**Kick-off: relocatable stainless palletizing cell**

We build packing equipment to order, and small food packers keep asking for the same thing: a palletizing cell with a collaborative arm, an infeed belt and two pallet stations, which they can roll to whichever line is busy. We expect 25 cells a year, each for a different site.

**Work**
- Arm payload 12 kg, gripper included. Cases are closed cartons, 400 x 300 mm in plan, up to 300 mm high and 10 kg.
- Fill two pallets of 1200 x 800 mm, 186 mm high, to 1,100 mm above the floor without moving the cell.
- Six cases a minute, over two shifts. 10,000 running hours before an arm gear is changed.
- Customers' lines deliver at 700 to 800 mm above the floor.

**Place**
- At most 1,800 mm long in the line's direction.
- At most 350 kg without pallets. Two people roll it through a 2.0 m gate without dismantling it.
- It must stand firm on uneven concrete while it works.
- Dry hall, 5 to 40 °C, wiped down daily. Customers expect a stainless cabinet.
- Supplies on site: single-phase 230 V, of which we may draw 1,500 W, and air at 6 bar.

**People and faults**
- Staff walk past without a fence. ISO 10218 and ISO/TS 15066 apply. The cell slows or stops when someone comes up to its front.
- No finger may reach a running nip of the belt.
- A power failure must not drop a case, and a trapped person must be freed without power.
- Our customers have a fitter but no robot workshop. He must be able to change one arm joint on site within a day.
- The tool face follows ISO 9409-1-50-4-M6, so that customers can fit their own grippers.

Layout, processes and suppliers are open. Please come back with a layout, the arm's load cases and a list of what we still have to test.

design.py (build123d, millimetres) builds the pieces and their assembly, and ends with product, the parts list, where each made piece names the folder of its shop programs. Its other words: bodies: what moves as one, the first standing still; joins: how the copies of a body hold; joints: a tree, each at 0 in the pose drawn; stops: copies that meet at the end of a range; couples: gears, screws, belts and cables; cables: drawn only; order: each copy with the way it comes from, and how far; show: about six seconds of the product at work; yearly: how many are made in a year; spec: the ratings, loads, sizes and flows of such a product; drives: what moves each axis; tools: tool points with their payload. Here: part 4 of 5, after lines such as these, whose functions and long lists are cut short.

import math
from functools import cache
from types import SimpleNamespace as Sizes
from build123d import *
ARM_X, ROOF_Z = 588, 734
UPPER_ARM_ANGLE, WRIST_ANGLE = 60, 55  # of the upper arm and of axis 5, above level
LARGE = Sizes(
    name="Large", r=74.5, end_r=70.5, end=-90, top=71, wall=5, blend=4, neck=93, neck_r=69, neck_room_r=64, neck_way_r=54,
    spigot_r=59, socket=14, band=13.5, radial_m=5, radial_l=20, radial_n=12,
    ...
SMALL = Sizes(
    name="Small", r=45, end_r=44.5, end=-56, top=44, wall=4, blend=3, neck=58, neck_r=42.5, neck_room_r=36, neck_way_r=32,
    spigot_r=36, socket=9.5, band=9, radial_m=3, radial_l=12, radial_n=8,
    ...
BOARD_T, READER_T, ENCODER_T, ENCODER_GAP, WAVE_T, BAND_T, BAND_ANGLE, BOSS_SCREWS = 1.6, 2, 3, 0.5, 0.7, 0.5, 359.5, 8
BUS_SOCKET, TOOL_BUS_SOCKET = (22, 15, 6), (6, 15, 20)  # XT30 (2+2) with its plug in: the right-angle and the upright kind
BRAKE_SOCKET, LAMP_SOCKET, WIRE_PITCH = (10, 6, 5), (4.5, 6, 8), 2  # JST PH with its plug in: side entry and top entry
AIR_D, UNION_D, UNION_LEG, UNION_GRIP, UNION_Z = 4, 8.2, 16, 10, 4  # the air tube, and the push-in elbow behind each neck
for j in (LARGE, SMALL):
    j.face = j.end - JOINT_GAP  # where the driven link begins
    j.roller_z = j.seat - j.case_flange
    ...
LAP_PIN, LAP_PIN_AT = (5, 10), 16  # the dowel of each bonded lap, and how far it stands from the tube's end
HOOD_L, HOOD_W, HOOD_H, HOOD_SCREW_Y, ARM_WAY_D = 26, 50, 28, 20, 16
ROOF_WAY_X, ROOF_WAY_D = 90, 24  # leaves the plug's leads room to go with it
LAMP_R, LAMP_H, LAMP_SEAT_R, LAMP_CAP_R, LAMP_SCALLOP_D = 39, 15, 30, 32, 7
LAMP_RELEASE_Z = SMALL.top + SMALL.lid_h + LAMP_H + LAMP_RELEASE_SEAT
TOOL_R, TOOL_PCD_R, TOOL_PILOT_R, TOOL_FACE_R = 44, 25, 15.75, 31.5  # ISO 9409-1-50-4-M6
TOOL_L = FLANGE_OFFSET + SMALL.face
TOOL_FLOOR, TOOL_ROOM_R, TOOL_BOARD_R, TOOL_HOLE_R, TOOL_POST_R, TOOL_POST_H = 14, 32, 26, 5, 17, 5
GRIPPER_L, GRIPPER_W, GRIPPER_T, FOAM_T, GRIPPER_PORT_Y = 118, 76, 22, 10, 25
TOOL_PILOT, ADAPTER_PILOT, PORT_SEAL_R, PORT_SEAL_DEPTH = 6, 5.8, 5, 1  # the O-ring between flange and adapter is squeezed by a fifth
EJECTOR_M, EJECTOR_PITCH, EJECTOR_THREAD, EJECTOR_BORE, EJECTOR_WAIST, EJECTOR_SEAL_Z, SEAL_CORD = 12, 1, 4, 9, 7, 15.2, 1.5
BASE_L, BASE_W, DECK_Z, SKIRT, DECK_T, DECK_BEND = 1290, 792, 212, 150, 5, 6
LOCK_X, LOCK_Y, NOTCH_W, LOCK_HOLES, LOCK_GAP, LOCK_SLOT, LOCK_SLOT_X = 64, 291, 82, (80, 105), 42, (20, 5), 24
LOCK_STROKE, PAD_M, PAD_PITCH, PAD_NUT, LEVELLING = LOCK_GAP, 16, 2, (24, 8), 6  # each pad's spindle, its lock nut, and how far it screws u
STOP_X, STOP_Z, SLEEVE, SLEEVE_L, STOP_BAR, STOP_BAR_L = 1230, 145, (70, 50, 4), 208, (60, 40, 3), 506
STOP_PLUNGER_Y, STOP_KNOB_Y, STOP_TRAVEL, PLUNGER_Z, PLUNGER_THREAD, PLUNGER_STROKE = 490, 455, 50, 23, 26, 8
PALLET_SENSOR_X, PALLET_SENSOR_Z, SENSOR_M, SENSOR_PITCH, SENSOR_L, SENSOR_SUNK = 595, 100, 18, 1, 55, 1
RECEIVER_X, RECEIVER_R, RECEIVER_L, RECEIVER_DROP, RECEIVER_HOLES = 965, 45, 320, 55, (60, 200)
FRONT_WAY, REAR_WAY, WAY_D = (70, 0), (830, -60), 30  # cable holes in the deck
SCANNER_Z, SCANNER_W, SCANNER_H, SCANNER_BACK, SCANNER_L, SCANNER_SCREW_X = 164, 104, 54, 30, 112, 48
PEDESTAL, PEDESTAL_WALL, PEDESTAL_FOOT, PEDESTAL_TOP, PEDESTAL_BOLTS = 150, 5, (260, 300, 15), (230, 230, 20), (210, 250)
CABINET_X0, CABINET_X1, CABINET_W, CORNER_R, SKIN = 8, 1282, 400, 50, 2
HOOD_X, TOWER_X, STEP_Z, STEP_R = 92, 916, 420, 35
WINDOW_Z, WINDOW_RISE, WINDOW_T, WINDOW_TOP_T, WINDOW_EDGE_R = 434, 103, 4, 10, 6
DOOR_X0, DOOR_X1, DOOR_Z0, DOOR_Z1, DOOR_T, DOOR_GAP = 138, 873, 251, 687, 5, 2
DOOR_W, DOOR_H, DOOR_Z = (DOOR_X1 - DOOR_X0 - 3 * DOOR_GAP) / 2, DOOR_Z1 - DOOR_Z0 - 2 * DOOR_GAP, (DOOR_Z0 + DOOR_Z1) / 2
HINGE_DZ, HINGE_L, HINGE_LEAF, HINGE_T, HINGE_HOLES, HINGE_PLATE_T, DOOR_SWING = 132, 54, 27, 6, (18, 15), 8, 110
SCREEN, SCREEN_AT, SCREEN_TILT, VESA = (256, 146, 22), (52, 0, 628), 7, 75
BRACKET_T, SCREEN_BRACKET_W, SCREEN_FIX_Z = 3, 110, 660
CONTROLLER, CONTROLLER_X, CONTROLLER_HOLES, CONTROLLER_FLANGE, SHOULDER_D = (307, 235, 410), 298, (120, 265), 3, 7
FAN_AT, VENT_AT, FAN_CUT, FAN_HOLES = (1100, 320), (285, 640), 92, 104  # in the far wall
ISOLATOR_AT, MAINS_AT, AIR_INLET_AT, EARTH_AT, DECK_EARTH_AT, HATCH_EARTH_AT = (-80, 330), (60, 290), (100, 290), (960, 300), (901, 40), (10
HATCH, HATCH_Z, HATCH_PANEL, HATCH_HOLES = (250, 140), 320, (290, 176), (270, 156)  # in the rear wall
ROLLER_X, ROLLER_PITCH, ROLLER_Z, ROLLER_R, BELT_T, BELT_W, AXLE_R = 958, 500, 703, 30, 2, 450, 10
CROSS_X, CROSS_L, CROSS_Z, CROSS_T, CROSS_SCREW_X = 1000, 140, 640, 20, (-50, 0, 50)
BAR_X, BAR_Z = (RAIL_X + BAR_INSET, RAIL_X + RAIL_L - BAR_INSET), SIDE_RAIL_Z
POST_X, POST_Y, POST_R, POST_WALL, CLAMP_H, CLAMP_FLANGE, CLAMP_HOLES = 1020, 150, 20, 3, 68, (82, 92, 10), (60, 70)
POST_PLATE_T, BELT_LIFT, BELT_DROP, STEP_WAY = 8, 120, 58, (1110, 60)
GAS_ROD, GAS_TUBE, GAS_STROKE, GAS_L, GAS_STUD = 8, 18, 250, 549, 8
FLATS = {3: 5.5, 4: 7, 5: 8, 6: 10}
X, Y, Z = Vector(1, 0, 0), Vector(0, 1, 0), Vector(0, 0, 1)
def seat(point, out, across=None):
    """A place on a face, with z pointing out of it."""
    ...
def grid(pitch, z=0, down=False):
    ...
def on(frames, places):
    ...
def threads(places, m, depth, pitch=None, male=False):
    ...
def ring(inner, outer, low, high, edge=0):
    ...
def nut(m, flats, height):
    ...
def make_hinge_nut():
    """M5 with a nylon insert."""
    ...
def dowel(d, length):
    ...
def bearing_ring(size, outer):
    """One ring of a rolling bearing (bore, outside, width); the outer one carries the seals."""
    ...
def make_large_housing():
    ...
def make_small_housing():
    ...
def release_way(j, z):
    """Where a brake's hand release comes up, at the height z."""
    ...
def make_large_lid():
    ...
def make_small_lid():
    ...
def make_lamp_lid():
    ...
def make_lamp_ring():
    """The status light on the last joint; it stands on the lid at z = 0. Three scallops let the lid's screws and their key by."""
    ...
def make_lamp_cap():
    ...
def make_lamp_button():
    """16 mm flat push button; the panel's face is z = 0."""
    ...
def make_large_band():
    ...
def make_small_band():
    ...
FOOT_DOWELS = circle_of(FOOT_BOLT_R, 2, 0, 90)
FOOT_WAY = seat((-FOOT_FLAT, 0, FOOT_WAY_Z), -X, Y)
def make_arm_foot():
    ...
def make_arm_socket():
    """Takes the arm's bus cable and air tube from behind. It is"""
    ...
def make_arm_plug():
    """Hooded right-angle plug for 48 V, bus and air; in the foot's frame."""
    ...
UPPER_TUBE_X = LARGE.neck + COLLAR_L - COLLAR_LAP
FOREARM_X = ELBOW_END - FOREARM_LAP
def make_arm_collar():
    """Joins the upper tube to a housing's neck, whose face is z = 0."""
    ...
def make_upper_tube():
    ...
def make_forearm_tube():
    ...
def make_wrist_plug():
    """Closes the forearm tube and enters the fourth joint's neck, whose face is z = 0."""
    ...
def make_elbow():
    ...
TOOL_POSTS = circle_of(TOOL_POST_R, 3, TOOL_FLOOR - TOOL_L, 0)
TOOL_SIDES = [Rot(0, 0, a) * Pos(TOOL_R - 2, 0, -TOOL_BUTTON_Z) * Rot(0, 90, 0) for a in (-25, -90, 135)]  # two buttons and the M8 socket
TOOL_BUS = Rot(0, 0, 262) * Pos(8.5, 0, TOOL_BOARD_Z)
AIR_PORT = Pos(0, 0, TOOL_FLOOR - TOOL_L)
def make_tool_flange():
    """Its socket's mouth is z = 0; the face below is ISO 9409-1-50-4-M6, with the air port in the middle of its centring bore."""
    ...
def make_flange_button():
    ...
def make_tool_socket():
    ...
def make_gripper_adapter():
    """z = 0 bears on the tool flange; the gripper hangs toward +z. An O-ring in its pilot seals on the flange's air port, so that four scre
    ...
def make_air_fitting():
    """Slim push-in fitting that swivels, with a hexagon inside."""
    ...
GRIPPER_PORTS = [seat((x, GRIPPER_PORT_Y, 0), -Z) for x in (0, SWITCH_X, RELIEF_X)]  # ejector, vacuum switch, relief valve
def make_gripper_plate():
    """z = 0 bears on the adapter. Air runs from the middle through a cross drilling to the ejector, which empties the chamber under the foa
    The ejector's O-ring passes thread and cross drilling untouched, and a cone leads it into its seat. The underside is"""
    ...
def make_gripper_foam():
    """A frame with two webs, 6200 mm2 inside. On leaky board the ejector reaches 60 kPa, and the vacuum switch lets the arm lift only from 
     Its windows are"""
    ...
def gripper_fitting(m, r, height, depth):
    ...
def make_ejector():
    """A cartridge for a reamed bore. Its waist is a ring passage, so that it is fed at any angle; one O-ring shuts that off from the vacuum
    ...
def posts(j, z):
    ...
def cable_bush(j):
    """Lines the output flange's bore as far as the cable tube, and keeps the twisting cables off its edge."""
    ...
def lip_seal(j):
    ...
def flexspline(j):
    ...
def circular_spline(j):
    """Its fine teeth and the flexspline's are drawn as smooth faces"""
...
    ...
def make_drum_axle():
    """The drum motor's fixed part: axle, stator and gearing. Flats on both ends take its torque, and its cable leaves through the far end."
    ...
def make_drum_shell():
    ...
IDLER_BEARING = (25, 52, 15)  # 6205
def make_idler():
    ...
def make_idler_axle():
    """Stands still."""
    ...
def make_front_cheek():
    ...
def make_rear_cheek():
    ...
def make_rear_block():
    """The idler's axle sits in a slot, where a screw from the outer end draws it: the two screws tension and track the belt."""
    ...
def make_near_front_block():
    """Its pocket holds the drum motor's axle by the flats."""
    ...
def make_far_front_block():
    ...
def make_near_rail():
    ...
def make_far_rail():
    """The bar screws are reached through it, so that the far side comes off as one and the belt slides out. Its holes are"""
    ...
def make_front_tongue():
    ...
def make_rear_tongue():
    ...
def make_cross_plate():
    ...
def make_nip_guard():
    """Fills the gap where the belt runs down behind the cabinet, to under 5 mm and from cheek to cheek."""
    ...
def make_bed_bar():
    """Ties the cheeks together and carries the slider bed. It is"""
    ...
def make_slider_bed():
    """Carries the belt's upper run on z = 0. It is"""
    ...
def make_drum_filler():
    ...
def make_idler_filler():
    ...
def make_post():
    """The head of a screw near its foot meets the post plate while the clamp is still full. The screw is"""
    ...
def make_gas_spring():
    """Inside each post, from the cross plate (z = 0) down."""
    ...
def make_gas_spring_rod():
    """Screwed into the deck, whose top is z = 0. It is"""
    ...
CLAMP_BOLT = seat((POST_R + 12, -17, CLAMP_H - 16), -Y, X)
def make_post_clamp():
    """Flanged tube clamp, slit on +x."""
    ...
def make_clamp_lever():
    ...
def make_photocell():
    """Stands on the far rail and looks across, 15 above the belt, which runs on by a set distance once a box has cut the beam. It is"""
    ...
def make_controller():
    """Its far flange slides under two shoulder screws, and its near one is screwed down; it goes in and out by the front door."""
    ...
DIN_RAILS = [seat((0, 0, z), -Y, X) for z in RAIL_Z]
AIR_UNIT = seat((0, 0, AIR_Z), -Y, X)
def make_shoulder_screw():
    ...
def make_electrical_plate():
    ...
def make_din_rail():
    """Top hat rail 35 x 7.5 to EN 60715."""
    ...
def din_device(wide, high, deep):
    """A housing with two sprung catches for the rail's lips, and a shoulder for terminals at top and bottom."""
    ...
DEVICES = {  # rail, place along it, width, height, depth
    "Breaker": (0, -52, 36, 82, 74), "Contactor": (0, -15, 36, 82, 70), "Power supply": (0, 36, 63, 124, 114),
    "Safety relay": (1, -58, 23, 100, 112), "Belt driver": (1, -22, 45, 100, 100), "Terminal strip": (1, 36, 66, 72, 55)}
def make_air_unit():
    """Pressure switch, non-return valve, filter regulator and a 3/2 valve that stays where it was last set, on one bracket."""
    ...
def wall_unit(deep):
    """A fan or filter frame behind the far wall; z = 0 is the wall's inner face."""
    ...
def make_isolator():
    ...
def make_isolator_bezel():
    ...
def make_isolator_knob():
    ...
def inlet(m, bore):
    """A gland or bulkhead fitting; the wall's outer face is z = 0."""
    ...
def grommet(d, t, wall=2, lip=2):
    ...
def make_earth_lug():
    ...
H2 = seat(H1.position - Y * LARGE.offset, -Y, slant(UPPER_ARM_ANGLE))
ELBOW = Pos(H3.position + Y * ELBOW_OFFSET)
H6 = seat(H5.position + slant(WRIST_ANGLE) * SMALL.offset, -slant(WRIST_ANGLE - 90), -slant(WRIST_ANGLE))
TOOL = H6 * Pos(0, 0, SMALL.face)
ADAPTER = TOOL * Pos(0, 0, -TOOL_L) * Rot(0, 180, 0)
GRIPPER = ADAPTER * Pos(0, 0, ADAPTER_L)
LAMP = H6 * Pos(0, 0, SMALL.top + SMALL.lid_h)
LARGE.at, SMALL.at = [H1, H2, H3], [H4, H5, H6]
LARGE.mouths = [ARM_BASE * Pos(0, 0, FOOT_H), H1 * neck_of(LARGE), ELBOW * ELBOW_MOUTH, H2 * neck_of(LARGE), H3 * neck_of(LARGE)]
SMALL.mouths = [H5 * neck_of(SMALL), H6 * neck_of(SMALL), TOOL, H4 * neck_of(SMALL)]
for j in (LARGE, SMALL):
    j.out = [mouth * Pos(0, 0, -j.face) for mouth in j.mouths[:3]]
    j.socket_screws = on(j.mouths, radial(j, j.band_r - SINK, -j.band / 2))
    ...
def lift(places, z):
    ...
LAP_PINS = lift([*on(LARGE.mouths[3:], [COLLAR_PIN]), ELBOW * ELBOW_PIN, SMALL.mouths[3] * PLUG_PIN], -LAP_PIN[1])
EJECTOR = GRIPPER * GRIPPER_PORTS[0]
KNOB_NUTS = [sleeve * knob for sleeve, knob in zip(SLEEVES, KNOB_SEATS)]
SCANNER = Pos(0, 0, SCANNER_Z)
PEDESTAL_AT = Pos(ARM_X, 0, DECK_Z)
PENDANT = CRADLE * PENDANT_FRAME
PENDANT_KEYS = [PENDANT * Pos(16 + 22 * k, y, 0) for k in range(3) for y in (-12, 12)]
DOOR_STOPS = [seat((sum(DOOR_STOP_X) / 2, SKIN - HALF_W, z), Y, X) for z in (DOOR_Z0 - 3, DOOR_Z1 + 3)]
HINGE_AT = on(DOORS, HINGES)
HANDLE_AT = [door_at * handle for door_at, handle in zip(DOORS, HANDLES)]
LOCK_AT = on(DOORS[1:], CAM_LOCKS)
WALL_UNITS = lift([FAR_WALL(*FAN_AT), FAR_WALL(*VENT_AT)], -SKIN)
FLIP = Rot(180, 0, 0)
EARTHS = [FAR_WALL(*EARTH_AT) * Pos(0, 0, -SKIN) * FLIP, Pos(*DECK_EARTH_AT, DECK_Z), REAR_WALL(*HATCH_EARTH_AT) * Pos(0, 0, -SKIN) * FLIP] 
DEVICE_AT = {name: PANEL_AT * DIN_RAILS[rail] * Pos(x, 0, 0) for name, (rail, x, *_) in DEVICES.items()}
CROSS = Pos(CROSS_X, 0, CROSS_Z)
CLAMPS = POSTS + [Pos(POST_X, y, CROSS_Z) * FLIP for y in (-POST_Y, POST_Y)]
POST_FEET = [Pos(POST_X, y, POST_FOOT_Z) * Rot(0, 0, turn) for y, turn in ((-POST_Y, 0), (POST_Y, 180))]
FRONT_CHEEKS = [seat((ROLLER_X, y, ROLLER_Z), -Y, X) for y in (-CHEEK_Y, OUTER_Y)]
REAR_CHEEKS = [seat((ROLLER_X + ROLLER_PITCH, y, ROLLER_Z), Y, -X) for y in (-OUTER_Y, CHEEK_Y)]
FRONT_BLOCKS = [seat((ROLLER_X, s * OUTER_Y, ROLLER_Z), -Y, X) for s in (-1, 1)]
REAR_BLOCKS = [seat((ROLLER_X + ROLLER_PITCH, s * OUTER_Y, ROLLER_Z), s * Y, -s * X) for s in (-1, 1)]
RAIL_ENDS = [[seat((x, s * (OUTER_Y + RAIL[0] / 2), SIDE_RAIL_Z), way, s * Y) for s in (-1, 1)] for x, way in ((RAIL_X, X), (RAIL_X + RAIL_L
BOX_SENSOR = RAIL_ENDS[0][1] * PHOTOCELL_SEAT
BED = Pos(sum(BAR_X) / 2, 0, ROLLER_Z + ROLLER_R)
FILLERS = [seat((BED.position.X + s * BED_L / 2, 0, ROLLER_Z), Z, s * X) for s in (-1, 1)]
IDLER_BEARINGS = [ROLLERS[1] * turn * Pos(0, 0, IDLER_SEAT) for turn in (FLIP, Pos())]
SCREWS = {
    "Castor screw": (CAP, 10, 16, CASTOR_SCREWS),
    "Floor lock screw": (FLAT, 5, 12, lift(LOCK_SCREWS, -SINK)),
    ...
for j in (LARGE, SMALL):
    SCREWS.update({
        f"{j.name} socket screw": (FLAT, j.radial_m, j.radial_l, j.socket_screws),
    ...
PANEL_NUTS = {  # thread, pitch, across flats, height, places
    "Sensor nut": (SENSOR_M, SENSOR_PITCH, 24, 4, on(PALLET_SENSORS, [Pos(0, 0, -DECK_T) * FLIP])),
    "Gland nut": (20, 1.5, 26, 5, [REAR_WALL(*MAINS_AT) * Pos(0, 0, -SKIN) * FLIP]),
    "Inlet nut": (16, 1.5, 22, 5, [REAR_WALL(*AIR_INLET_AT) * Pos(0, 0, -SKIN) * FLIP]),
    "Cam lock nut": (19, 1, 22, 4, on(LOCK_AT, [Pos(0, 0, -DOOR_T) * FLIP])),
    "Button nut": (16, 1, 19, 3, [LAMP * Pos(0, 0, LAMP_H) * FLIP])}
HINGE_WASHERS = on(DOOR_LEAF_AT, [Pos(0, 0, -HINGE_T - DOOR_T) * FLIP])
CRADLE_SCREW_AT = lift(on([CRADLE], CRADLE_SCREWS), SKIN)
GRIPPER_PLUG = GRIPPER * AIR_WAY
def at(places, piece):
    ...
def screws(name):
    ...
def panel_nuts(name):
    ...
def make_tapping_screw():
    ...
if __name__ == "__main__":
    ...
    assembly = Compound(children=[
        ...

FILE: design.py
        *at(lift(KNOB_NUTS, (STOP_BAR[0] - SLEEVE[0]) / 2), make_stop_knob()),  # Stop knob
        *at(lift(PALLET_SENSORS, -SENSOR_SUNK), make_pallet_sensor()),  # Pallet sensor
        *at([Pos(*way, DECK_Z) for way in (FRONT_WAY, REAR_WAY)], grommet(WAY_D, DECK_T)),  # Deck grommet
        seat((0, 0, SCANNER_Z), -X) * grommet(ARM_WAY_D, DECK_T),  # Skirt grommet-1
        SCANNER * make_scanner_bracket(),  # Scanner bracket-1
        SCANNER * make_scanner_body(),  # Scanner-1
        SCANNER * Pos(-SCANNER_HEAD_X + 6, 0, SCANNER_H / 2) * make_scanner_head(),  # Scanner head-1
        SCANNER * Pos(1 - SCANNER_BACK - SCANNER_L, 0, 2) * make_scanner_display(),  # Scanner display-1
        PEDESTAL_AT * make_pedestal_foot(),  # Pedestal foot-1
        PEDESTAL_AT * Pos(0, 0, PEDESTAL_FOOT[2]) * make_pedestal_tube(),  # Pedestal tube-1
        ARM_BASE * Pos(0, 0, -SKIN) * make_pedestal_top(),  # Pedestal top-1
        Pos(CONTROLLER_X, 0, DECK_Z) * make_controller(),  # Controller-1
        *at(CONTROLLER_SCREWS[1::2], make_shoulder_screw()),  # Shoulder screw
        PANEL_AT * make_electrical_plate(),  # Electrical plate-1
        *at(on([PANEL_AT], DIN_RAILS), make_din_rail()),  # DIN rail
        DEVICE_AT["Breaker"] * din_device(*DEVICES["Breaker"][2:]),  # Breaker-1
        DEVICE_AT["Contactor"] * din_device(*DEVICES["Contactor"][2:]),  # Contactor-1
        DEVICE_AT["Power supply"] * din_device(*DEVICES["Power supply"][2:]),  # Power supply-1
        DEVICE_AT["Safety relay"] * din_device(*DEVICES["Safety relay"][2:]),  # Safety relay-1
        DEVICE_AT["Belt driver"] * din_device(*DEVICES["Belt driver"][2:]),  # Belt driver-1
        DEVICE_AT["Terminal strip"] * din_device(*DEVICES["Terminal strip"][2:]),  # Terminal strip-1
        PANEL_AT * AIR_UNIT * make_air_unit(),  # Air unit-1
        Pos() * make_cabinet_shell(),  # Cabinet shell-1
        Pos() * make_far_wall(),  # Far wall-1
        HATCH_AT * make_service_panel(),  # Service panel-1
        Pos() * make_roof(),  # Roof-1
        Pos() * make_bulkhead(),  # Bulkhead-1
        *at(DOOR_STOPS, make_door_stop()),  # Door stop
        *at(on(HINGE_AT, [seat((-HINGE_HOLES[0], HINGE_T + DOOR_T, 0), -Y, X)]), make_hinge_plate()),  # Hinge plate
        Pos(POST_X, 0, STEP_Z - SKIN) * make_post_plate(),  # Post plate-1
        Pos() * make_window(),  # Window-1
        Pos(0, 0, ROOF_Z - WINDOW_TOP_T) * make_window_top(),  # Window top-1
        SCREEN_FRAME * make_screen(),  # Screen-1
        Pos() * make_screen_bracket(),  # Screen bracket-1
        BEACON * make_beacon_base(),  # Beacon-1
        BEACON * make_beacon_lens(),  # Beacon lens-1
        CRADLE * make_cradle(),  # Cradle-1
        *at(CRADLE_SCREW_AT, make_tapping_screw()),  # Cradle screw
        PENDANT * make_pendant(),  # Handheld-1
        PENDANT * Pos(PENDANT_L, 0, 0) * ring(0, 19, 0, 4, 0.5),  # Stop collar-1
        PENDANT * Pos(PENDANT_L, 0, 0) * make_pendant_mushroom(),  # Emergency stop-1
        *at(PENDANT_KEYS, ring(0, 7.5, 0, 3, 0.8)),  # Handheld key
        WALL_UNITS[0] * wall_unit(38),  # Fan-1
        WALL_UNITS[1] * wall_unit(16),  # Air filter-1
        REAR_WALL(*ISOLATOR_AT) * make_isolator(),  # Isolator-1
        REAR_WALL(*ISOLATOR_AT) * make_isolator_bezel(),  # Isolator bezel-1
        REAR_WALL(*ISOLATOR_AT) * make_isolator_knob(),  # Isolator knob-1
        REAR_WALL(*MAINS_AT) * inlet(20, 9),  # Mains gland-1
        REAR_WALL(*AIR_INLET_AT) * inlet(16, 8),  # Air inlet-1
        *at([Pos(*STEP_WAY, STEP_Z), SCREEN_WAY], grommet(ARM_WAY_D, SKIN)),  # Cabinet grommet
        *at(EARTHS, make_earth_lug()),  # Earth lug
        *at(lift(EARTHS, 1), ring(3.2, 5.5, 0, 1)),  # Earth washer
        *at(lift(EARTHS, 2), nut(6, FLATS[6], 5.2)),  # Earth nut
        DOORS[0] * make_front_door(),  # Front door-1
        DOORS[0] * seat((DOOR_W, HINGE_T + DOOR_T, 0), Y, X) * make_door_lap(),  # Door lap-1
        DOORS[1] * make_rear_door(),  # Rear door-1
        *at(HINGE_AT, make_hinge_wall_leaf()),  # Hinge wall leaf
        *at(HINGE_AT, make_hinge_door_leaf()),  # Hinge door leaf
        *at(HINGE_WASHERS, ring(2.65, 5, 0, 1)),  # Hinge washer
        *at(lift(HINGE_WASHERS, 1), make_hinge_nut()),  # Hinge nut
        *at(HANDLE_AT, make_handle()),  # Handle
        *at(LOCK_AT, make_cam_lock()),  # Cam lock
        *at(LOCK_AT, make_lock_barrel()),  # Lock barrel
        *at(LOCK_AT, make_lock_tongue()),  # Lock tongue
        *at(CLAMPS, make_post_clamp()),  # Post clamp
        CLAMPS[0] * CLAMP_BOLT * make_clamp_lever(),  # Clamp lever-1
        *at(POST_FEET, make_post()),  # Post
        *at(lift(POSTS, CROSS_Z - STEP_Z), make_gas_spring()),  # Gas spring
        *at(lift(POSTS, DECK_Z - STEP_Z), make_gas_spring_rod()),  # Gas spring rod
        CROSS * make_cross_plate(),  # Cross plate-1
        CROSS * make_nip_guard(),  # Nip guard-1
        BOX_SENSOR * make_photocell(),  # Box sensor-1
        *at(FRONT_CHEEKS, make_front_cheek()),  # Front cheek
        *at(REAR_CHEEKS, make_rear_cheek()),  # Rear cheek
        RAIL_ENDS[0][0] * make_near_rail(),  # Near rail-1
        RAIL_ENDS[0][1] * make_far_rail(),  # Far rail-1
        *at(RAIL_ENDS[0], make_front_tongue()),  # Front tongue
        *at(RAIL_ENDS[1], make_rear_tongue()),  # Rear tongue
        *at([Pos(x, 0, BAR_Z) * Rot(0, turn, 0) for x, turn in zip(BAR_X, (180, 0))], make_bed_bar()),  # Bed bar
        BED * make_slider_bed(),  # Slider bed-1
        FILLERS[0] * make_drum_filler(),  # Drum filler-1
        FILLERS[1] * make_idler_filler(),  # Idler filler-1
        FRONT_BLOCKS[0] * make_near_front_block(),  # Near front block-1
        FRONT_BLOCKS[1] * make_far_front_block(),  # Far front block-1
        *at(REAR_BLOCKS, make_rear_block()),  # Rear block
        ROLLERS[0] * make_drum_axle(),  # Drum motor axle-1
        ROLLERS[0] * make_drum_shell(),  # Drum motor shell-1
        ROLLERS[1] * make_idler_axle(),  # Idler axle-1
        ROLLERS[1] * make_idler(),  # Idler-1
        *at(IDLER_BEARINGS, bearing_ring(IDLER_BEARING, False)),  # Idler bearing inner
        *at(IDLER_BEARINGS, bearing_ring(IDLER_BEARING, True)),  # Idler bearing outer
        ROLLERS[0] * Pos(ROLLER_PITCH / 2, 0, 0) * make_belt(),  # Belt-1
        ARM_BASE * make_arm_foot(),  # Arm foot-1
        ARM_BASE * FOOT_WAY * make_arm_socket(),  # Arm socket-1
        ARM_BASE * make_arm_plug(),  # Arm plug-1
        ARM_BASE * Pos(-ROOF_WAY_X, 0, 0) * ring(ROOF_WAY_D / 2 - 1, ROOF_WAY_D / 2 + 0.2, -SKIN - PEDESTAL_TOP[2], 0),  # Roof sleeve-1
        *at(lift(on([ARM_BASE], FOOT_DOWELS), -SKIN - 12), dowel(8, 24)),  # Foot dowel
        *at(LARGE.mouths[3:], make_arm_collar()),  # Arm collar
        H2 * seat((UPPER_TUBE_X, 0, 0), X, Z) * make_upper_tube(),  # Upper arm tube-1
        ELBOW * make_elbow(),  # Elbow-1
        ELBOW * seat((FOREARM_X, 0, 0), X, -Y) * make_forearm_tube(),  # Forearm tube-1
        SMALL.mouths[3] * make_wrist_plug(),  # Wrist plug-1
        *at(LAP_PINS, dowel(*LAP_PIN)),  # Lap dowel
        *at(LARGE.at, make_large_lid()),  # Large lid
        *at(SMALL.at[:2], make_small_lid()),  # Small lid
        H6 * make_lamp_lid(),  # Lamp lid-1
        LAMP * make_lamp_ring(),  # Lamp ring-1
        LAMP * Pos(0, 0, LAMP_H) * make_lamp_cap(),  # Lamp cap-1
        LAMP * Pos(0, 0, LAMP_H + 4) * make_lamp_button(),  # Lamp button-1
        LAMP * Pos(0, 0, LAMP_H) * ring(12, 18, -3, 0),  # Status LED ring-1
        *at(LARGE.at, make_large_housing()),  # Large housing
        *at(LARGE.mouths, make_large_band()),  # Large band
        *at(lift(LARGE.at, LARGE.top - LARGE.lid_spigot / 2), o_ring(LARGE.groove_r, LARGE.cord)),  # Large lid seal
        *at(LARGE.out, make_large_output_flange()),  # Large output flange
        *at(LARGE.out, cable_bush(LARGE)),  # Large cable bush
        *at(LARGE.at, make_large_retainer()),  # Large retainer
        *at(lift(LARGE.at, LARGE.roller_z - LARGE.seal[2] - 0.5), lip_seal(LARGE)),  # Large lip seal
        *at(lift(LARGE.at, LARGE.roller_z), bearing_ring(LARGE.roller, False)),  # Large roller bearing inner
        *at(lift(LARGE.at, LARGE.roller_z), bearing_ring(LARGE.roller, True)),  # Large roller bearing outer
        *at(LARGE.at, make_large_gear_case()),  # Large gear case
        *at(LARGE.out, make_large_clamp_disc()),  # Large clamp disc
        *at(LARGE.out, flexspline(LARGE)),  # Large flexspline
        *at(LARGE.at, circular_spline(LARGE)),  # Large circular spline
        *at(LARGE.at, wave_generator(LARGE)),  # Large wave generator
        *at(LARGE.out, make_large_cable_tube()),  # Large cable tube
        *at(LARGE.at, make_large_bearing_plate()),  # Large bearing plate
        *at(LARGE.at, make_large_rotor_shaft()),  # Large rotor shaft
        *at(LARGE.balls, bearing_ring(LARGE.ball, False)),  # Large ball bearing inner
        *at(LARGE.balls, bearing_ring(LARGE.ball, True)),  # Large ball bearing outer
        *at(LARGE.at, rotor(LARGE)),  # Large rotor
        *at(LARGE.at, stator(LARGE)),  # Large stator
        *at(LARGE.at, make_large_motor_case()),  # Large motor case
        *at(LARGE.at, wave_washer(LARGE)),  # Large wave washer
        *at(LARGE.at, brake(LARGE)),  # Large brake
        *at(LARGE.at, brake_hub(LARGE)),  # Large brake hub
        *at(on(LARGE.at, [release_seat(LARGE)]), brake_release(LARGE)),  # Large brake release
        *at(LARGE.out, v_ring(LARGE)),  # Large V-ring
        *at(LARGE.at, make_large_encoder_hub()),  # Large encoder hub
        *at(LARGE.steadies, bearing_ring(LARGE.steady, False)),  # Large tube bearing inner
        *at(LARGE.steadies, bearing_ring(LARGE.steady, True)),  # Large tube bearing outer
        *at(LARGE.at, motor_encoder(LARGE)),  # Large motor encoder ring
        *at(LARGE.out, output_encoder(LARGE)),  # Large output encoder ring
        *at(on(LARGE.at, posts(LARGE, LARGE.brake_z + LARGE.brake_flange)), board_post(LARGE.post_m, LARGE.post_h, LARGE.stud)),  # Large board post
        *at(lift(LARGE.at, LARGE.board_z), make_large_driver_board()),  # Large driver board
        *at(lift(LARGE.at, LARGE.board_top), board_grommet(LARGE)),  # Large board grommet
        *at(SMALL.at, make_small_housing()),  # Small housing
        *at(SMALL.mouths, make_small_band()),  # Small band
        *at(lift(SMALL.at, SMALL.top - SMALL.lid_spigot / 2), o_ring(SMALL.groove_r, SMALL.cord)),  # Small lid seal
        *at(SMALL.out, make_small_output_flange()),  # Small output flange
        *at(SMALL.out, cable_bush(SMALL)),  # Small cable bush
        *at(SMALL.at, make_small_retainer()),  # Small retainer
        *at(lift(SMALL.at, SMALL.roller_z - SMALL.seal[2] - 0.5), lip_seal(SMALL)),  # Small lip seal
        *at(lift(SMALL.at, SMALL.roller_z), bearing_ring(SMALL.roller, False)),  # Small roller bearing inner
        *at(lift(SMALL.at, SMALL.roller_z), bearing_ring(SMALL.roller, True)),  # Small roller bearing outer
        *at(SMALL.at, make_small_gear_case()),  # Small gear case
        *at(SMALL.out, make_small_clamp_disc()),  # Small clamp disc
        *at(SMALL.out, flexspline(SMALL)),  # Small flexspline
        *at(SMALL.at, circular_spline(SMALL)),  # Small circular spline
        *at(SMALL.at, wave_generator(SMALL)),  # Small wave generator
        *at(SMALL.out, make_small_cable_tube()),  # Small cable tube
        *at(SMALL.at, make_small_bearing_plate()),  # Small bearing plate
        *at(SMALL.at, make_small_rotor_shaft()),  # Small rotor shaft
        *at(SMALL.balls, bearing_ring(SMALL.ball, False)),  # Small ball bearing inner
        *at(SMALL.balls, bearing_ring(SMALL.ball, True)),  # Small ball bearing outer
        *at(SMALL.at, rotor(SMALL)),  # Small rotor
        *at(SMALL.at, stator(SMALL)),  # Small stator
        *at(SMALL.at, make_small_motor_case()),  # Small motor case
        *at(SMALL.at, wave_washer(SMALL)),  # Small wave washer
        *at(SMALL.at, brake(SMALL)),  # Small brake
        *at(SMALL.at, brake_hub(SMALL)),  # Small brake hub
        *at(on(SMALL.at[:2], [release_seat(SMALL)]), brake_release(SMALL)),  # Small brake release
        H6 * release_seat(SMALL) * brake_release(SMALL, LAMP_RELEASE_Z),  # Lamp brake release-1
        *at(on(LARGE.at, [release_way(LARGE, LARGE.lid_face)]) + on(SMALL.at[:2], [release_way(SMALL, SMALL.lid_face)]) + [H6 * release_way(SMALL, LAMP_RELEASE_Z)], make_release_cap()),  # Release cap
        *at(SMALL.out, v_ring(SMALL)),  # Small V-ring
        *at(SMALL.at, make_small_encoder_hub()),  # Small encoder hub
        *at(SMALL.steadies, bearing_ring(SMALL.steady, False)),  # Small tube bearing inner
        *at(SMALL.steadies, bearing_ring(SMALL.steady, True)),  # Small tube bearing outer
        *at(SMALL.at, motor_encoder(SMALL)),  # Small motor encoder ring
        *at(SMALL.out, output_encoder(SMALL)),  # Small output encoder ring
        *at(on(SMALL.at, posts(SMALL, SMALL.brake_z + SMALL.brake_flange)), board_post(SMALL.post_m, SMALL.post_h, SMALL.stud)),  # Small board post
        *at(lift(SMALL.at, SMALL.board_z), make_small_driver_board()),  # Small driver board
        *at(lift(SMALL.at, SMALL.board_top), board_grommet(SMALL)),  # Small board grommet
        *at([p for j in (LARGE, SMALL) for p in on(j.at, readers(j))], make_encoder_reader()),  # Encoder reader
        *at([p for j in (LARGE, SMALL) for p in on(j.at, bus_sockets(j))], lying_socket(BUS_SOCKET)),  # Bus socket
        TOOL * TOOL_BUS * upright_socket(TOOL_BUS_SOCKET),  # Tool bus socket-1
        *at(on(LARGE.at, [motor_socket(LARGE)]), lying_socket(LARGE.motor_socket)),  # Large motor socket
        *at(on(SMALL.at, [motor_socket(SMALL)]), lying_socket(SMALL.motor_socket)),  # Small motor socket

        *at([frame * brake_socket(j) for j in (LARGE, SMALL) for frame in j.at], lying_socket(BRAKE_SOCKET)),  # Brake socket
        *at(on([H6], lamp_sockets()), upright_socket(LAMP_SOCKET)),  # Lamp socket
        *at([frame * air_union(j) for j in (LARGE, SMALL) for frame in j.at], make_air_union()),  # Air union
        TOOL * make_tool_flange(),  # Tool flange-1
        *at(on([TOOL], TOOL_POSTS), board_post(3, TOOL_POST_H, 4)),  # Tool board post
        TOOL * Pos(0, 0, TOOL_FLOOR - TOOL_L + TOOL_POST_H) * make_tool_board(),  # Tool board-1
        *at(on([TOOL], TOOL_SIDES[:2]), make_flange_button()),  # Flange button
        TOOL * TOOL_SIDES[2] * make_tool_socket(),  # Tool socket-1
        ADAPTER * Pos(-TOOL_PCD_R, 0, -8) * dowel(6, 14),  # Tool dowel-1
        ADAPTER * make_gripper_adapter(),  # Gripper adapter-1
        TOOL * AIR_PORT * make_air_fitting(),  # Air fitting-1
        ADAPTER * Pos(0, 0, (PORT_SEAL_DEPTH - ADAPTER_PILOT - TOOL_PILOT) / 2) * o_ring(3.25, SEAL_CORD),  # Port seal-1
        GRIPPER * Pos(0, 0, 2.6) * o_ring(3.25, SEAL_CORD),  # Gripper seal-1
        GRIPPER * make_gripper_plate(),  # Gripper plate-1
        GRIPPER * Pos(0, 0, GRIPPER_T) * make_gripper_foam(),  # Gripper foam-1
        EJECTOR * make_ejector(),  # Ejector-1
        EJECTOR * Pos(0, 0, -EJECTOR_SEAL_Z) * o_ring(3.25, SEAL_CORD),  # Ejector seal-1
        EJECTOR * Pos(0, 0, 0.4 * SEAL_CORD) * o_ring(EJECTOR_M / 2, SEAL_CORD),  # Ejector head seal-1
        GRIPPER * GRIPPER_PORTS[1] * gripper_fitting(8, 8, 12, 8),  # Vacuum switch-1
        GRIPPER * GRIPPER_PORTS[2] * gripper_fitting(5, 4.5, 8, 6),  # Relief valve-1
        GRIPPER_PLUG * ring(0, 2.5, -5, 0, 0.5),  # Air plug-1
        *screws("Castor screw"),  # Castor screw
        *screws("Floor lock screw"),  # Floor lock screw
        *screws("Pedestal bolt"),  # Pedestal bolt
        *screws("Deck screw"),  # Deck screw
        *screws("Wall screw"),  # Wall screw
        *at(on(on([HATCH_AT], grid(HATCH_HOLES)), [Pos(0, 0, -SKIN) * FLIP]) + on(SCREEN_FIX, [Pos(0, 0, -SKIN - BRACKET_T) * FLIP]), nut(6, 11, 5)),  # Weld nut
        *screws("Receiver screw"),  # Receiver screw
        *screws("Bar stop screw"),  # Bar stop screw
        *screws("Post stop screw"),  # Post stop screw
        *screws("Service panel screw"),  # Service panel screw
        *screws("Guard screw"),  # Guard screw
        *screws("Arm socket screw"),  # Arm socket screw
        *screws("Panel screw"),  # Panel screw
        *screws("Scanner screw"),  # Scanner screw
        *screws("Cabinet screw"),  # Cabinet screw
        *screws("Screen bracket screw"),  # Screen bracket screw
        *screws("Window screw"),  # Window screw
        *screws("Earth screw"),  # Earth screw
        *screws("Hinge screw"),  # Hinge screw
        *screws("Handle screw"),  # Handle screw
        *screws("Tongue screw"),  # Tongue screw
        *screws("Clamp screw"),  # Clamp screw
        *screws("Pinch screw"),  # Pinch screw
        *screws("Cheek screw"),  # Cheek screw
        *screws("Bar screw"),  # Bar screw
        *screws("Rail screw"),  # Rail screw
        *screws("Bed screw"),  # Bed screw
        *screws("Filler screw"),  # Filler screw
        *screws("Block screw"),  # Block screw
        *screws("Tension screw"),  # Tension screw
        *screws("Photocell screw"),  # Photocell screw
        *screws("Foot bolt"),  # Foot bolt
        *screws("Plug screw"),  # Plug screw
        *screws("Tool board screw"),  # Tool board screw
        *screws("Adapter screw"),  # Adapter screw
        *screws("Gripper screw"),  # Gripper screw
        *screws("Large socket screw"),  # Large socket screw
        *screws("Large flexspline screw"),  # Large flexspline screw
        *screws("Large spline screw"),  # Large spline screw
        *screws("Large case screw"),  # Large case screw
        *screws("Large board screw"),  # Large board screw
        *screws("Large lid screw"),  # Large lid screw
        *screws("Small socket screw"),  # Small socket screw
        *screws("Small flexspline screw"),  # Small flexspline screw
        *screws("Small spline screw"),  # Small spline screw
        *screws("Small case screw"),  # Small case screw
        *screws("Small board screw"),  # Small board screw
        *screws("Small lid screw"),  # Small lid screw
        *panel_nuts("Sensor nut"),  # Sensor nut
        *panel_nuts("Gland nut"),  # Gland nut
        *panel_nuts("Inlet nut"),  # Inlet nut
        *panel_nuts("Cam lock nut"),  # Cam lock nut
        *panel_nuts("Button nut"),  # Button nut
    ])


# ================================================================ product
def copies(name, count, first=0):
    return [f"{name}-{k + 1}" for k in range(first, first + count)]


def every(name):
    return copies(name, len(SCREWS[name][3]))


def made(name, material, finish, **more):
    return {name: {"folder": name.lower().replace(" ", "_"), "material": material, "finish": finish, **more}}


def bought(name, what, finish, grams, material="steel", **more):
    return {name: {"bought": what, "finish": finish, "grams": grams, "material": material, **more}}


ALU, CAST, STEEL, STAINLESS = "aluminium 6061-T6", "aluminium A356", "mild steel S235", "stainless steel 304"
BLUE, RED, SILVER, SMOKE, SKY, NAVY, BLACK = "#1c4478 paint", "#d8100e paint", "#d6cec4 paint", "#3a342c plastic", "#2f9fc4 plastic", "#0c3060 plastic", "black plastic"
ORIGIN = [Pos()]
SCANNER_UNIT, CASTOR_UNIT, LOCK_UNIT = "safety laser scanner 24 V 4 W, 275 degrees, two pairs of OSSD outputs", "swivel castor 125 x 40, 250 kg", f"pedal lifting floor lock, 250 kg, with self-locking toggle, return spring and solid levelling foot M{PAD_M} with lock nut, stroke {LOCK_STROKE}"
HANDHELD_UNIT, BEACON_UNIT, HINGE_UNIT, CAM_UNIT = "handheld control 24 V with two-channel emergency stop and reset key", "LED beacon 24 V 2 W", "polymer hinge 54 x 54 with stop", "cam lock 19"
DRUM_UNIT, PLUNGER_UNIT, ISOLATOR_UNIT = "drum motor 60 x 454, crowned, 24 V 50 W, geared, 0.3 m/s", "index plunger M16x1.5, pin 8, travel 8, sprung", "lockable isolator switch 230 V 16 A, two poles"
KNOB_UNIT, GAS_UNIT = "padlockable rotary handle M22 with detent, for the isolator", f"gas spring {GAS_ROD}/{GAS_TUBE}, stroke {GAS_STROKE}, 140 N, studs M6"
PIECES = {
    **bought("Pallet", "Euro pallet 1200 x 800", "#e2aa64 paint", 25000, "pine", prop=True),
    **made("Deck", STEEL, BLUE, threads=threads(PALLET_SENSORS, SENSOR_M, DECK_T, SENSOR_PITCH)), **made("Frame rail", STEEL, BLUE), **made("Cross tube", STEEL, BLUE), **made("Anchor plate", STEEL, BLUE), **made("Castor plate", STEEL, BLUE),
    **made("Outrigger", STEEL, BLUE), **made("Backing plate", STEEL, BLUE), **made("Stop sleeve", STEEL, BLUE), **made("Stop bar", STEEL, BLUE), **made("Stop strip", STEEL, BLUE), **made("Scanner bracket", STEEL, "black paint"),
    **made("Pedestal foot", STEEL, "grey paint"), **made("Pedestal tube", STEEL, "grey paint"), **made("Pedestal top", STEEL, "grey paint"),
    **made("Electrical plate", STEEL, "zinc steel"),
    **{k: v for name in ("Cabinet shell", "Far wall", "Roof", "Bulkhead", "Door stop", "Hinge plate", "Post plate", "Service panel", "Screen bracket", "Post", "Slider bed") for k, v in made(name, STAINLESS, "stainless steel").items()},
    **made("Nip guard", STEEL, "black paint"), **made("Drum filler", "acetal (POM)", NAVY), **made("Idler filler", "acetal (POM)", NAVY),
    **made("Window", "acrylic", "smoked glass"), **made("Window top", "acrylic", "smoked glass"),
    **{k: v for name in ("Front door", "Rear door", "Door lap") for k, v in made(name, "acrylic", SMOKE).items()},  # deeply tinted sheet that lets a little light through
    **made("Cradle", "PA12", "#35bdf5 plastic"),
    **{k: v for name in ("Cross plate", "Front cheek", "Rear cheek", "Near rail", "Far rail", "Front tongue", "Rear tongue", "Bed bar", "Idler") for k, v in made(name, ALU, "aluminium").items()},
    **{k: v for name in ("Near front block", "Far front block", "Rear block") for k, v in made(name, ALU, "black paint").items()},
    **made("Idler axle", "stainless steel 303", "stainless steel"),
    **{k: v for name in ("Arm foot", "Arm collar", "Upper arm tube", "Forearm tube", "Wrist plug", "Large lid", "Small lid", "Lamp lid", "Tool flange") for k, v in made(name, ALU, SILVER).items()},
    **made("Elbow", CAST, SILVER), **made("Lamp ring", "acrylic", "#c8101a plastic"), **made("Lamp cap", ALU, "#70706c paint"),
    **made("Tool board", "FR4", "green"), **made("Gripper adapter", ALU, "black paint"), **made("Gripper plate", ALU, "#3c3c3c paint"), **made("Gripper foam", "foam", "#303030 rubber"),
    **bought("Castor top", CASTOR_UNIT, "zinc steel", 750), **bought("Castor fork", CASTOR_UNIT, "zinc steel", 800), **bought("Castor wheel", CASTOR_UNIT, "grey rubber", 700, "polyurethane on aluminium"),
    **bought("Floor lock", LOCK_UNIT, "zinc steel", 1500, threads=threads(grid(LOCK_HOLES), 5, 8)), **bought("Floor lock nut", LOCK_UNIT, "zinc steel", 18, threads=threads([Pos(0, 0, PAD_NUT[1])], PAD_M, PAD_NUT[1], PAD_PITCH)),
    **bought("Floor lock foot", LOCK_UNIT, "zinc steel", 750, threads=threads([seat((0, 0, RAM_Z), -Z)], PAD_M, PAD_ENTERED + 2 * LEVELLING, PAD_PITCH)),
    **bought("Floor lock pad", LOCK_UNIT, "dark grey steel", 550, threads=threads([Pos(0, 0, RAM_Z + PAD_ENTERED)], PAD_M, PAD_ENTERED + PAD_NUT[1] + LEVELLING, PAD_PITCH, True)),
    **bought("Air receiver", "air receiver 1.8 l, 10 bar, with saddles and drain", "aluminium", 950, "aluminium", threads=threads(grid(RECEIVER_HOLES), 6, 8)),
    **bought("Stop cap", "tube plug 60 x 40", "#1c4478 plastic", 20, "HDPE"),
    **bought("Index plunger", PLUNGER_UNIT, "stainless steel", 35, threads=threads(ORIGIN, 16, PLUNGER_THREAD, 1.5, True)), **bought("Plunger knob", PLUNGER_UNIT, "#3c3c38 plastic", 35),
    **bought("Plunger weld nut", "weld nut DIN 929 M16 x 1.5", BLUE, 29, threads=threads([Pos(0, 0, 13)], 16, 13, 1.5)), "Plunger lock nut": {"bought": "ISO4035 M16x1.5"},
    **bought("Knob weld nut", "weld nut DIN 929 M8", BLUE, 6, threads=threads([Pos(0, 0, 6.5)], 8, 6.5)),
    **bought("Stop knob", "star knob 40 with stud M8 x 14", "#3c3c38 plastic", 35, "PA6 and steel", threads=threads([Pos(0, 0, 14)], 8, 14, male=True)),
    **bought("Pallet sensor", "diffuse photoelectric sensor M18, 24 V", "nickel", 60, threads=threads(ORIGIN, SENSOR_M, 50, SENSOR_PITCH, True)),
    **bought("Deck grommet", "rubber grommet 30, 5 mm panel", "black rubber", 2, "rubber"), **bought("Skirt grommet", "rubber grommet 16, 5 mm panel", "black rubber", 1, "rubber"),
    **bought("Cabinet grommet", "rubber grommet 16, 2 mm panel", "black rubber", 0.8, "rubber"),
    **bought("Scanner", SCANNER_UNIT, "#e6cb62 paint", 800, "aluminium", threads=threads(SCANNER_SCREWS, 5, 8)),
    **bought("Scanner head", SCANNER_UNIT, BLACK, 250, "PC"), **bought("Scanner display", SCANNER_UNIT, "#5a5660 plastic", 5, "PC"),
    **bought("Controller", "arm controller 230 V 1500 W, with earth stud, CAN, fused 48 V 25 A bus behind two safety contactors, a brake chopper with its resistor that holds the bus under 54 V, two-channel inputs for emergency stop, protective stop and reduced speed, and a two-channel stop output", "#303236 paint", 15400),
    **bought("Shoulder screw", "pan head shoulder screw DIN 923 M5 x 3.2", "stainless steel", 4, threads=threads(ORIGIN, 5, 7, male=True)),
    **bought("DIN rail", "DIN rail 35 x 7.5, 168 long", "zinc steel", 55),
    **bought("Breaker", "circuit breaker 230 V 10 A with 30 mA residual current trip, two poles", "light grey plastic", 220, "PA6 V0"), **bought("Contactor", "safety contactor with mirror contact, coil 24 V, contacts 24 V DC 20 A", "light grey plastic", 260, "PA6 V0"),
    **bought("Power supply", "power supply 230 V to 24 V 10 A", "aluminium", 1000, "aluminium"), **bought("Safety relay", "two-channel safety relay 24 V with monitored reset and feedback input", "yellow plastic", 200, "PA6 V0"),
    **bought("Belt driver", "brushless motor driver 24 V 6 A", "dark grey plastic", 250, "PA6 V0"), **bought("Terminal strip", "terminal strip of twelve three-level blocks, 36 ways, with fuses 24 V and earth", "grey plastic", 230, "PA6 V0"),
    **bought("Air unit", "filter regulator 6 bar with pressure switch, non-return valve and bistable 3/2 solenoid valve 24 V 2 W", "grey paint", 650, "aluminium"),
    **bought("Screen", "10 inch display 24 V 12 W, VESA 75", "#8c9092 plastic", 1100, "aluminium and glass", threads=threads(grid((VESA, VESA)), 4, 7)),
    **bought("Beacon", BEACON_UNIT, "#4c4846 plastic", 70, "PC", threads=threads(BEACON_SCREWS, 4, 10)), **bought("Beacon lens", BEACON_UNIT, "#ee1018 plastic", 30, "PC"),
    **bought("Handheld", HANDHELD_UNIT, BLACK, 200, "ABS"), **bought("Stop collar", HANDHELD_UNIT, "yellow plastic", 5, "ABS"),
    **bought("Emergency stop", HANDHELD_UNIT, "#ee1018 plastic", 12, "ABS"), **bought("Handheld key", HANDHELD_UNIT, "#b4acaa plastic", 1, "ABS"),
    **bought("Fan", "filter fan 24 V 3 W, 120 square, with guard", BLACK, 250, "PBT", threads=threads(grid((FAN_HOLES, FAN_HOLES)), 4, 10)),
    **bought("Air filter", "outlet filter, 120 square", BLACK, 90, "ABS", threads=threads(grid((FAN_HOLES, FAN_HOLES)), 4, 10)),
    **bought("Isolator", ISOLATOR_UNIT, "dark grey plastic", 130, "PA6 V0", threads=threads([Pos(0, 0, 10)], 22, 12, 1.5, True)),
    **bought("Isolator bezel", KNOB_UNIT, "yellow plastic", 30, "PA6", threads=threads([Pos(0, 0, 12)], 22, 12, 1.5)), **bought("Isolator knob", KNOB_UNIT, "red plastic", 12, "PA6"),
    **bought("Mains gland", "cable gland M20 with clamp", "grey plastic", 14, "PA6", threads=threads(ORIGIN, 20, 10, 1.5, True)),
    **bought("Air inlet", "bulkhead push-in fitting M16 for 8 mm tube", "nickel", 35, "brass", threads=threads(ORIGIN, 16, 10, 1.5, True)),
    **bought("Earth lug", "ring terminal M6", "tin", 2, "copper"), **bought("Earth washer", "toothed lock washer M6", "stainless steel", 0.4),
    **bought("Hinge wall leaf", HINGE_UNIT, SKY, 22, "PA6-GF30"), **bought("Hinge door leaf", HINGE_UNIT, SKY, 14, "PA6-GF30"),
    **bought("Handle", "bow handle, 132 between centres, brass inserts M6", "#74b2c0 plastic", 70, "PA6-GF30", threads=threads(HANDLE_SCREWS, 6, 12)),
    **bought("Cam lock", CAM_UNIT, "chrome", 25, "zinc", threads=threads(ORIGIN, 19, 12, 1, True)), **bought("Lock barrel", CAM_UNIT, "chrome", 15, "zinc", threads=threads([seat((0, 0, -14), -Z)], 5, 9)),
    **bought("Lock tongue", "cranked cam 46 for the cam lock", "zinc steel", 14),
    **bought("Post clamp", "flanged tube clamp, bore 40", "black paint", 450, "aluminium", threads=threads([CLAMP_BOLT * Pos(0, 0, -18.5)], 8, 15.5)),
    **bought("Clamp lever", "adjustable clamping lever M8 x 32", "#ece8dc paint", 130, "zinc", threads=threads(ORIGIN, 8, 32, male=True)),
    **bought("Gas spring", GAS_UNIT, "black paint", 230, threads=threads([Pos(0, 0, GAS_STUD)], 6, GAS_STUD, male=True)), **bought("Gas spring rod", GAS_UNIT, "chrome", 110, threads=threads(ORIGIN, 6, GAS_STUD, male=True)),
    **bought("Box sensor", "photoelectric sensor 24 V with background suppression, set to the belt's width", BLACK, 20, "PBT"),
    **bought("Drum motor axle", DRUM_UNIT, "stainless steel", 2400), **bought("Drum motor shell", DRUM_UNIT, "stainless steel", 1400),
    "Idler bearing inner": {"bought": "BEARING 6205"}, "Idler bearing outer": {"bought": "BEARING 6205"},
    **bought("Belt", "endless PU conveyor belt, 450 wide, 1185 long inside", "#3f82ea rubber", 1250, "TPU"),
    **bought("Arm plug", "hooded right-angle plug, 48 V 30 A, earth, CAN and air", "aluminium", 80, "aluminium"), **bought("Arm socket", "keyed flange socket, 48 V 30 A, earth, CAN and air", "nickel", 25, "brass and PA6"),
    **bought("Roof sleeve", "rubber cable sleeve 24 x 22", "black rubber", 2, "rubber"),
    **bought("Lamp button", "flat push button 16, 24 V", "#dcdcdc plastic", 8, threads=threads(ORIGIN, 16, 12, 1, True)), **bought("Status LED ring", "LED ring 36, 12 V 1 W, self-adhesive", "white plastic", 2, "FR4"),
    **bought("Release cap", "push-in cap for a 9.2 mm hole", "yellow plastic", 0.5, "HDPE"), **bought("Lamp brake release", "release pin 3 x 49 for the small joint's brake", "stainless steel", 3, "stainless steel"),
    **bought("Encoder reader", "magnetic encoder reader chip, 19 bit", BLACK, 0.2, "epoxy"),
    **bought("Bus socket", "keyed right-angle socket and plug XT30 (2+2), 30 A, with releasable contacts", "yellow plastic", 4, "PA6"),
    **bought("Tool bus socket", "keyed upright socket and plug XT30 (2+2), 30 A, with releasable contacts", "yellow plastic", 4, "PA6"),
    **bought("Brake socket", "keyed side-entry socket and plug JST PH, 2 poles, 2 A", "white plastic", 0.3, "PA6"), **bought("Lamp socket", "keyed top-entry socket and plug JST PH, 2 poles, 2 A", "white plastic", 0.2, "PA6"),
    **bought("Air union", f"push-in elbow union for {AIR_D} mm tube, 10 bar", "white plastic", 2, "PBT"),
    **bought("Tool board post", "hexagon standoff M3 x 5, male and female", "brass", 1, "brass", threads=threads(ORIGIN, 3, 4, male=True) + threads([Pos(0, 0, TOOL_POST_H)], 3, TOOL_POST_H - 0.4)),
    **bought("Flange button", "flat push button M8, 24 V", "#8a8a8a paint", 4, threads=threads(ORIGIN, 8, 12, 1, True)),
    **bought("Tool socket", "M8 panel socket, 8 poles", "nickel", 6, "brass", threads=threads(ORIGIN, 8, 12, 1, True)),
    **bought("Ejector", f"vacuum ejector cartridge M{EJECTOR_M} x {EJECTOR_PITCH} with silencer, 3 to 6 bar, 90 kPa, 80 l/min of air", "#d8cc48 plastic", 13, "brass and PA6", threads=threads(ORIGIN, EJECTOR_M, EJECTOR_THREAD, EJECTOR_PITCH, True)),
    **bought("Vacuum switch", "vacuum switch M8 with sealing ring, 24 V, set to 55 kPa", "#d8cc48 plastic", 10, "brass", threads=threads(ORIGIN, 8, 8, male=True)),
    **bought("Relief valve", "vacuum relief valve M5 with sealing ring, set to 75 kPa", "#d8cc48 plastic", 4, "brass", threads=threads(ORIGIN, 5, 6, male=True)),
    **bought("Air fitting", "rotary push-in fitting M5 for 4 mm tube, round, with sealing ring", "nickel", 3, "brass", threads=threads(ORIGIN, 5, 4, male=True)),
    **{name: {"bought": "ORING 6.5x1.5"} for name in ("Port seal", "Gripper seal", "Ejector seal")}, "Ejector head seal": {"bought": f"ORING {EJECTOR_M}x1.5"},
    "Lap dowel": {"bought": "ISO2338 {}x{}".format(*LAP_PIN)}, "Air plug": {"bought": "ISO4026 M5x5"}, "Foot dowel": {"bought": "ISO2338 8x24"}, "Tool dowel": {"bought": "ISO2338 6x14"},
    "Hinge washer": {"bought": "ISO7089 M5"}, "Hinge nut": {"bought": "ISO7040 M5"}, "Earth nut": {"bought": "ISO4032 M6"}, "Cradle screw": {"bought": "TAPPING 4.2x13"},
    **bought("Weld nut", "weld nut DIN 929 M6", "stainless steel", 3, STAINLESS, threads=threads([Pos(0, 0, 5)], 6, 5)),
    **{name: {"bought": f"{standard} M{m}x{length}"} for name, (standard, m, length, _) in SCREWS.items()},
    **bought("Tension screw", f"fully threaded socket cap screw M6 x {TENSION_L}, class 8.8", "blackened steel", 10, threads=threads(ORIGIN, 6, TENSION_L, male=True)),
    **{k: v for name, (m, pitch, flats, height, _) in PANEL_NUTS.items() for k, v in bought(name, f"panel nut M{m} x {pitch}", "nickel", 0.006 * (0.866 * flats ** 2 - 0.785 * m ** 2) * height, "brass", threads=threads([Pos(0, 0, height)], m, height, pitch)).items()},
}
CATALOGUE_GRAMS = {  # large, small
    "flexspline": (178, 56), "circular spline": (445, 140), "wave generator": (267, 84), "stator": (720, 114), "rotor": (300, 49), "brake": (480, 130), "brake hub": (45, 8), "brake release": (4, 2),
    "roller bearing inner": (95, 36), "roller bearing outer": (255, 120), "ball bearing inner": (9, 3), "ball bearing outer": (17, 5), "lip seal": (12, 5),
    "wave washer": (1, 0.4), "tube bearing inner": (6, 1), "tube bearing outer": (12, 2), "V-ring": (1.2, 0.4), "board grommet": (0.5, 0.2),
    "cable bush": (1.6, 0.6), "motor encoder ring": (20, 6), "output encoder ring": (14, 5), "board post": (8, 3), "motor socket": (9, 3)}
for size, j in enumerate((LARGE, SMALL)):
    gear = f"strain wave reducer, hollow cup set {j.gear_size}, {j.ratio} to 1"
    motor = f"frameless torque motor {2 * j.stator_r:g} x {j.stack}, 48 V, {j.motor_nm} N m"
    roller = "crossed roller bearing {} x {} x {}".format(*j.roller)
    ball, steady = ("thin section ball bearing {} x {} x {}, sealed".format(*sizes) for sizes in (j.ball, j.steady))
    holding = f"hollow spring-applied brake {j.brake_nm} N m, 24 V, with sprung hand release"
    for name, what, finish, material in (
            ("flexspline", gear, "bright steel", "alloy steel"), ("circular spline", gear, "grey steel", "cast iron"), ("wave generator", gear, "bright steel", "bearing steel"),
            ("stator", motor, "copper", "silicon steel and copper"), ("rotor", motor, "nickel", "steel with magnets"), ("brake", holding, "blackened steel", "steel"), ("brake hub", holding, "steel", "steel"),
            ("brake release", holding, "stainless steel", "stainless steel"),
            ("roller bearing inner", roller, "bright steel", "bearing steel"), ("roller bearing outer", roller, "bright steel", "bearing steel"),
            ("ball bearing inner", ball, "bright steel", "bearing steel"), ("ball bearing outer", ball, "bright steel", "bearing steel"),
            ("lip seal", "shaft seal {} x {} x {}".format(*j.seal), "black rubber", "rubber NBR"), ("wave washer", f"wave washer for a {j.ball[1]} mm bearing", "blackened steel", "spring steel"),
            ("tube bearing inner", steady, "bright steel", "bearing steel"), ("tube bearing outer", steady, "bright steel", "bearing steel"), ("V-ring", f"V-ring seal {2 * j.tube_r}", "black rubber", "rubber NBR"),
            ("board grommet", f"split rubber grommet {2 * j.tube_r}, {BOARD_T} mm panel", "black rubber", "rubber"), ("cable bush", f"flanged nylon cable bush {2 * j.nose_r}", "ivory plastic", "PA6"),
            ("motor encoder ring", f"magnetic encoder ring {2 * j.ring_r[2]}, incremental", "dark grey steel", "steel"), ("output encoder ring", f"magnetic encoder ring {2 * j.ring_r[0]}, absolute", "dark grey steel", "steel"),
            ("motor socket", f"keyed right-angle socket and plug, 3 poles, pitch {j.phase_pitch}, {j.phase_amps} A", "yellow plastic", "PA6"), ("board post", f"hexagon standoff M{j.post_m} x {j.post_h}, male and female", "brass", "brass")):
        PIECES.update(bought(f"{j.name} {name}", what, finish, CATALOGUE_GRAMS[name][size], material))
    PIECES[f"{j.name} board post"]["threads"] = threads(ORIGIN, j.post_m, j.stud, male=True) + threads([Pos(0, 0, j.post_h)], j.post_m, 2 * j.post_m)
    PIECES[f"{j.name} lid seal"] = {"bought": f"ORING {2 * j.groove_r:g}x{j.cord}"}
    PIECES.update({**made(f"{j.name} housing", CAST, RED), **made(f"{j.name} band", "stainless spring steel 301", "stainless steel", flexible=True), **made(f"{j.name} driver board", "FR4", "green"),
                   **made(f"{j.name} rotor shaft", "alloy steel 42CrMo4", "blackened steel"),
                   **{k: v for name in ("output flange", "gear case", "clamp disc", "cable tube", "encoder hub") for k, v in made(f"{j.name} {name}", "steel C45", "blackened steel").items()},
                   **{k: v for name in ("retainer", "bearing plate", "motor case") for k, v in made(f"{j.name} {name}", ALU, "aluminium").items()}})

BODIES = {"cell": []}
JOINS, JOINTS, COUPLES, STOPS, DRIVES, CABLES = [], [], [], [], [], []


def way(place, local=Z):
    return tuple(round(v, 6) for v in (place * Pos(local)).position - place.position)


def joint(name, kind, parent, body, place, members, axis=Z, **more):
    BODIES.setdefault(body, []).extend(members)
    JOINTS.append({"name": name, "type": kind, "on": parent, "moves": body, "at": tuple(place.position), "axis": way(place, axis), **more})


def put(names, source=None, travel=None, **more):
    step = {"put": [names] if isinstance(names, str) else list(names), **more}
    return {**step, "from": tuple(source), "travel": travel} if source is not None else step


def group(name, *steps):
    return {"group": name, "steps": list(steps)}


def drive_in(name, first=0, count=None, travel=None):
    """Steps that put screws in along their own axes, those of one direction together."""
    _, _, length, places = SCREWS[name]
    ways = {}
    for k in range(first, first + count if count else len(places)):
        ways.setdefault(way(places[k]), []).append(f"{name}-{k + 1}")
    return [put(names, source, travel or length + 2) for source, names in ways.items()]


# ---------------------------------------------------------------- the arm's joints
LINKS = ["cell", "shoulder", "upper arm", "forearm", "wrist 1", "wrist 2", "tool"]
# The ranges are the arm's own. On this cabinet the controller's safety planes end J2's travel at the roof and the doors, and keep the forearm off the shoulder
# The output rings are absolute within a turn. The controller stores each joint's turn and its zero, and the brakes keep it from moving unseen while the power is off.
AXES = [  # size, number among its size, link with the housing, link on the output, turning sense in the housing's frame, range
    (LARGE, 0, 1, 0, 1, (-360, 360)), (LARGE, 1, 2, 1, 1, (-85 - UPPER_ARM_ANGLE, 265 - UPPER_ARM_ANGLE)), (LARGE, 2, 2, 3, 1, (UPPER_ARM_ANGLE - 175, UPPER_ARM_ANGLE + 175)),
    (SMALL, 0, 3, 4, -1, (-85 - 90 - WRIST_ANGLE, 265 - 90 - WRIST_ANGLE)), (SMALL, 1, 4, 5, -1, (-360 - 90, 360 - 90)), (SMALL, 2, 5, 6, -1, (-360, 360))]
SOCKET_LINKS = {"Large": (0, 1, 3, 2, 2), "Small": (4, 5, 6, 3)}
JOINT_GROUPS = []
for link in LINKS:
    BODIES.setdefault(link, [])
